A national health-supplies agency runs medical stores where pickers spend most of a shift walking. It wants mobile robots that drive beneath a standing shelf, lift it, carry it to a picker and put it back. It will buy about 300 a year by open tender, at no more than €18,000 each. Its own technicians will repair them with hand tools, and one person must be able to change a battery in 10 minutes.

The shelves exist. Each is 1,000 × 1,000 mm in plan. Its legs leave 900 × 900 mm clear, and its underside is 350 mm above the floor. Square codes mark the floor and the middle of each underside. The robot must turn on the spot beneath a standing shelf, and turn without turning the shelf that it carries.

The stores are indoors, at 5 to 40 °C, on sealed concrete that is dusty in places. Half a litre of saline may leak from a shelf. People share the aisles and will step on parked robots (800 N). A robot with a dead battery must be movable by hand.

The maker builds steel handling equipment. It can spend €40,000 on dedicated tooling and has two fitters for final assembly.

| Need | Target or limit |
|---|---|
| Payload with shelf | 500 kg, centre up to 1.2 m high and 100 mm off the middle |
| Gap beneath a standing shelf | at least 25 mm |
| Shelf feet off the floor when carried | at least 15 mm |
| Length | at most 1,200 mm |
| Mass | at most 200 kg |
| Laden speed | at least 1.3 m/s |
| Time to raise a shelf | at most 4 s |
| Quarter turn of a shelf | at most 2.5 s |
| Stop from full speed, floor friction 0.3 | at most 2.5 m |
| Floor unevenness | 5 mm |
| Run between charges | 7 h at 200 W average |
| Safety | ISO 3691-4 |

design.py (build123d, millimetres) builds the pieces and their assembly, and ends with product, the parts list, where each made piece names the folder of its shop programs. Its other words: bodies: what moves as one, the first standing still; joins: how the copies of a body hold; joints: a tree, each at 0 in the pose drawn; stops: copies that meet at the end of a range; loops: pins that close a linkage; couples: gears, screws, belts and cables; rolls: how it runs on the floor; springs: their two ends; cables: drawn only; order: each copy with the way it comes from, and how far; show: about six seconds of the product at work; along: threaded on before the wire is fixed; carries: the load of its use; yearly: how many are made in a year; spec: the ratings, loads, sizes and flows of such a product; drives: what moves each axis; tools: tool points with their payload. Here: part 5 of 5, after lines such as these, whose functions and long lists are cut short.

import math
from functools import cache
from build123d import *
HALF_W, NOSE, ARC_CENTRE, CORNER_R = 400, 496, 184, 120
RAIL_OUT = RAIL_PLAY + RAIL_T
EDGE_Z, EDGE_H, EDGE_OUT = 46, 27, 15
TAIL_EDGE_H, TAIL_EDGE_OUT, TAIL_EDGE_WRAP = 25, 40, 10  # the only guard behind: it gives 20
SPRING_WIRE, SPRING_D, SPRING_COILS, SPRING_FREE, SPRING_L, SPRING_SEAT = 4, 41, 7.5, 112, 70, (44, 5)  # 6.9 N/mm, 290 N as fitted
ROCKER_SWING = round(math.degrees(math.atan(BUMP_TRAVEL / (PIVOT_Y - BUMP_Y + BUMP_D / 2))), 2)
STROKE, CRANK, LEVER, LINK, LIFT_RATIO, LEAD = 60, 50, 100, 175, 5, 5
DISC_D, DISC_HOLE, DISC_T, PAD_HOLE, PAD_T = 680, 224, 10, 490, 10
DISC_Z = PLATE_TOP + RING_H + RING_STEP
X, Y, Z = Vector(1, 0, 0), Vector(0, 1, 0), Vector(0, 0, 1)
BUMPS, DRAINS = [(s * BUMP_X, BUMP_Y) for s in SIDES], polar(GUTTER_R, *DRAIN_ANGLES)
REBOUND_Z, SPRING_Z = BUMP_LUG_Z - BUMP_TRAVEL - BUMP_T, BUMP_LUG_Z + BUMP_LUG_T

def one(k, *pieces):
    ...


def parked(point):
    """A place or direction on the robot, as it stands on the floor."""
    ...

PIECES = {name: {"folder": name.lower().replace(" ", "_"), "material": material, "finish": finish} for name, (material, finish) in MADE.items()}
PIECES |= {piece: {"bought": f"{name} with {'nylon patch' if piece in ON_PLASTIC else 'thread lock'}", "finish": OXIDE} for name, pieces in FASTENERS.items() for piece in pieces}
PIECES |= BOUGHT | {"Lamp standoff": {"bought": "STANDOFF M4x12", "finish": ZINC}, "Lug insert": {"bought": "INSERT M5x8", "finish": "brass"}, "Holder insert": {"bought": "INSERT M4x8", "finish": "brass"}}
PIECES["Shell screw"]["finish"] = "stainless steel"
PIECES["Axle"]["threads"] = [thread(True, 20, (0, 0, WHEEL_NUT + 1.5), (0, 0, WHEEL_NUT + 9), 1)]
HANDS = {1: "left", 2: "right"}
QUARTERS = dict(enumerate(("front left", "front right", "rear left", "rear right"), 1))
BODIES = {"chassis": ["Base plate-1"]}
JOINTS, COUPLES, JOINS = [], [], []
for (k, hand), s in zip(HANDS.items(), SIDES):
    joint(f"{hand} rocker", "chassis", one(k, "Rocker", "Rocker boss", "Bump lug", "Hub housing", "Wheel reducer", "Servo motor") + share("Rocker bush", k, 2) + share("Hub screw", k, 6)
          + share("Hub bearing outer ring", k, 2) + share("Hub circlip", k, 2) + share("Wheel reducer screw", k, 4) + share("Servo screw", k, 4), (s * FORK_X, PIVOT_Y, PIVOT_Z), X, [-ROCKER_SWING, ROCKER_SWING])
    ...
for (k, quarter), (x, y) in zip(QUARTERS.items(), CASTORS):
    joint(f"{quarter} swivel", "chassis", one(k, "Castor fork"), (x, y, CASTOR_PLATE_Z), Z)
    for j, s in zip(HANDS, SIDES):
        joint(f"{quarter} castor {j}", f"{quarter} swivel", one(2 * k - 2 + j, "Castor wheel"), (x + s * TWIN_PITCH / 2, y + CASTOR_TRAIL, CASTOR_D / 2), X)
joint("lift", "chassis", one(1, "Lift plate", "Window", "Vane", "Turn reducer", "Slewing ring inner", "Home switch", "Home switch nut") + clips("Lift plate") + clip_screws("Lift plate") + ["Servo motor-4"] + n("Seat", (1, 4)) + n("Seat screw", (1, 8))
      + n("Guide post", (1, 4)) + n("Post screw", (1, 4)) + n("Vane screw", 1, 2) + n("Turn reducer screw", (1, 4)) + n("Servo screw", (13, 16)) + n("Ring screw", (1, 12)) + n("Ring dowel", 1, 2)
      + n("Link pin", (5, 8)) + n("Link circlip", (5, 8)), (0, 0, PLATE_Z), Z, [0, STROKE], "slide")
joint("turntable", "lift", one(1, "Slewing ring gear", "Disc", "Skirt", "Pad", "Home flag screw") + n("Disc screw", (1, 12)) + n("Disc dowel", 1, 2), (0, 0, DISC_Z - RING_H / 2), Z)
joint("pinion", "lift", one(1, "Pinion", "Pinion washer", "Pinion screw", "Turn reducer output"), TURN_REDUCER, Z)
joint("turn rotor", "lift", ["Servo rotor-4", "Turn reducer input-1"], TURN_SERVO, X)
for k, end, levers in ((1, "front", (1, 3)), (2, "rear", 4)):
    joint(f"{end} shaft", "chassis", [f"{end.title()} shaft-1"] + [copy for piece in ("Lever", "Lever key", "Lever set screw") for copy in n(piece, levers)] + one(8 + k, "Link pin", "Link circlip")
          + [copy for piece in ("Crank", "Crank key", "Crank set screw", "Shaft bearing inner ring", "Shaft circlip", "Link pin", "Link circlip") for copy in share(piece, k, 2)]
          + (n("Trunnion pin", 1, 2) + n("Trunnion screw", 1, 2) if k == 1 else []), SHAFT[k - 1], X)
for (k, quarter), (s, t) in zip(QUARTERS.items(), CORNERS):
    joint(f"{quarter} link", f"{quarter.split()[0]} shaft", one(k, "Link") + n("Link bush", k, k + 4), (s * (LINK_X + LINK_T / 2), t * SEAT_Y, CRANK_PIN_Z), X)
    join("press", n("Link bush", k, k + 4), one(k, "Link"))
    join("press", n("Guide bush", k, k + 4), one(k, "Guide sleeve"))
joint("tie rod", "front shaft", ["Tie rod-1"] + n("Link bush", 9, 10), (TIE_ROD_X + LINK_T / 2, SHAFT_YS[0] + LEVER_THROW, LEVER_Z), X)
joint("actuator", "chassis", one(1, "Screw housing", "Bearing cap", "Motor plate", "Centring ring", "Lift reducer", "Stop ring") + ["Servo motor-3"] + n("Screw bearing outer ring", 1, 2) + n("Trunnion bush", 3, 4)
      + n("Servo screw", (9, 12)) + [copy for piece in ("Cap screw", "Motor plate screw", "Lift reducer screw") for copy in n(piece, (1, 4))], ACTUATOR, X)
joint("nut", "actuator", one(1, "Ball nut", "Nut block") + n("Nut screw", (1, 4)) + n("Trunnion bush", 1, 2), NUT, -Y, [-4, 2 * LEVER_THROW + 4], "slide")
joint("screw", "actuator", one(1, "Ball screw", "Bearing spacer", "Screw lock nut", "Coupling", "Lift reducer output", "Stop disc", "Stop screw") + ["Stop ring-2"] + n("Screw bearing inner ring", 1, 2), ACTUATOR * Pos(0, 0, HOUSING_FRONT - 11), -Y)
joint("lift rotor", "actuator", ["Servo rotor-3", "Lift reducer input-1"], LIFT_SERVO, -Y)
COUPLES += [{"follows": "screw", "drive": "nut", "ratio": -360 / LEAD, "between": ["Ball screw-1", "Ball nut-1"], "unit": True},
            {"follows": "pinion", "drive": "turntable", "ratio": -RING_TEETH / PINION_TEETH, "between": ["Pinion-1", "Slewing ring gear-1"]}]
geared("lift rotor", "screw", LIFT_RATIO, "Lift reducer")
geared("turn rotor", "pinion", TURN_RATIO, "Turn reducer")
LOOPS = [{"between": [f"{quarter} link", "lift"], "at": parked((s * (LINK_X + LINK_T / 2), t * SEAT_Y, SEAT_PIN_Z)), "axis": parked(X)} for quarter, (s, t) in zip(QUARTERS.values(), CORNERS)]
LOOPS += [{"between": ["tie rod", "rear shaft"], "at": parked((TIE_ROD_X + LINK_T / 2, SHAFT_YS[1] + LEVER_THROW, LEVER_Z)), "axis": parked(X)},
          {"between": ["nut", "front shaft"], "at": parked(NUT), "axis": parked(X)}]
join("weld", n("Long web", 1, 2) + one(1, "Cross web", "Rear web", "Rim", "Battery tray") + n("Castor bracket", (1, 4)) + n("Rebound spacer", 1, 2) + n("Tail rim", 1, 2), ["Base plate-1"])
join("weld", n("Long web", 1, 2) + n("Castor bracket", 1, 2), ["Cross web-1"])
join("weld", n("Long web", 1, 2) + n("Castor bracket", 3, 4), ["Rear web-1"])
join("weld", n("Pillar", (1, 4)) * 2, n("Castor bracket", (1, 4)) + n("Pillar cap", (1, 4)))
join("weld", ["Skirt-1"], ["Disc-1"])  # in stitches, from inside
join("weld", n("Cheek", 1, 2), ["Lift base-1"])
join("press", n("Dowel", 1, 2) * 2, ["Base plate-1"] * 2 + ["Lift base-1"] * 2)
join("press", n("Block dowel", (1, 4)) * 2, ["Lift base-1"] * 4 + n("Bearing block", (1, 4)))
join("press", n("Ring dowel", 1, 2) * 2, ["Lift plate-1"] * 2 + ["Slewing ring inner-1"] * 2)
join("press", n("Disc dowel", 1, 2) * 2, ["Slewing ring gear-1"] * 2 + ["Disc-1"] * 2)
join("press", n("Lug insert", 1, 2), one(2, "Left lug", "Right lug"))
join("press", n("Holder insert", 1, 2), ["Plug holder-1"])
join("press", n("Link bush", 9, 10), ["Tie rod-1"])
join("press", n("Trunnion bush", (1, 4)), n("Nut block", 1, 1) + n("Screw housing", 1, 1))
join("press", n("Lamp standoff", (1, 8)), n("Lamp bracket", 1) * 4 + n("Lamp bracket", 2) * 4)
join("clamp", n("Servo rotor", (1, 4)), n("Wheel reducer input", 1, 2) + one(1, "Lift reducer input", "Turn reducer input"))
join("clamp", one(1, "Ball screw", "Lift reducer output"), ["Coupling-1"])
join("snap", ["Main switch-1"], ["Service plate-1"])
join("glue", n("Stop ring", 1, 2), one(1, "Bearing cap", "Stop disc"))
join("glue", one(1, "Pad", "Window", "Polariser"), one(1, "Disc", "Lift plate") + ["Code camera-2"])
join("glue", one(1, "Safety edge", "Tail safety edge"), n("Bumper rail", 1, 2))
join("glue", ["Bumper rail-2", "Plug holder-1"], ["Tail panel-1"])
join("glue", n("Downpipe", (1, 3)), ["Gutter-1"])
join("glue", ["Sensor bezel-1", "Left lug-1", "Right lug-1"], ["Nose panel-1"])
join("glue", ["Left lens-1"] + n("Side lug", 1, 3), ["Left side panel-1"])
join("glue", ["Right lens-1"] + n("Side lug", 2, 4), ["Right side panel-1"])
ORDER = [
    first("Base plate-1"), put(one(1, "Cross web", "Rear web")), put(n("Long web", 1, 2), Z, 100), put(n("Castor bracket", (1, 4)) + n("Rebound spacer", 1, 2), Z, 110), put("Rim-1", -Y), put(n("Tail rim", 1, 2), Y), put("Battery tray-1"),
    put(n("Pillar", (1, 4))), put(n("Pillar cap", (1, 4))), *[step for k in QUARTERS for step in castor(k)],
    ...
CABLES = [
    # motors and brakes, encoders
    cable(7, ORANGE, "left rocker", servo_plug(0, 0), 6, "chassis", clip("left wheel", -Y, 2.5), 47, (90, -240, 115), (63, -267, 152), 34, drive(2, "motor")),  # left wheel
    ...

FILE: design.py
product = {
    "name": "Shelf-lifting warehouse mobile robot",
    "yearly": 300,
    "pieces": PIECES,
    "bodies": BODIES,
    "joins": JOINS,
    "joints": JOINTS,
    "loops": LOOPS,
    "couples": COUPLES,
    "stops": [{"joint": f"{hand} rocker", "at": swing, "between": [f"Bump lug-{k}", f"Bump ring-{ring}"]} for k, hand in HANDS.items() for swing, ring in ((ROCKER_SWING, k + 2), (-ROCKER_SWING, k))],
    "springs": [{"copy": f"Rocker spring-{k}", "from": [f"{hand} rocker", parked((*p, SPRING_Z))], "to": ["chassis", parked((*p, SPRING_Z + SPRING_L))]} for (k, hand), p in zip(HANDS.items(), BUMPS)],
    "rolls": {"along": parked(-Y), "wheels": [[f"{hand} wheel", f"Tyre-{k}"] for k, hand in HANDS.items()] + [[f"{quarter} castor {j}", f"Castor wheel-{2 * k - 2 + j}"] for k, quarter in QUARTERS.items() for j in HANDS]},
    "drives": [
        *[{"joint": f"{hand} wheel", "by": one(k, "Servo motor", "Servo rotor"), "rated": 24, "peak": 70, "speed": 860, "brake": True} for k, hand in HANDS.items()],
        {"joint": "lift", "by": one(3, "Servo motor", "Servo rotor"), "rated": 10000, "peak": 20000, "speed": 20, "brake": True},
        {"joint": "turntable", "by": one(4, "Servo motor", "Servo rotor"), "rated": 190, "peak": 420, "speed": 90, "brake": True}],
    "tools": [{"on": "Disc-1", "at": [0, 0, DISC_Z + DISC_T + PAD_T], "payload_kg": 500}],
    "carries": [{"on": ["Pad-1"], "newtons": 4900}],
    "cables": CABLES,
    "order": ORDER,
    "show": [{"light": True, "move": {"roll": 600}, "seconds": 1.2}, {"move": {"lift": STROKE}, "seconds": 1.2}, {"move": {"turntable": 180}, "seconds": 2},
             {"move": {"roll": 0}, "seconds": 1.2}, {"move": {"lift": 0}, "seconds": 1}],
    "spec": {"grams": 173000, "size": [2 * (NOSE + RAIL_OUT) + EDGE_OUT + TAIL_EDGE_OUT, 2 * HALF_W, DISC_Z + DISC_T + PAD_T], "volts": 51.2, "watts": 200, "run_hours": 7},
}
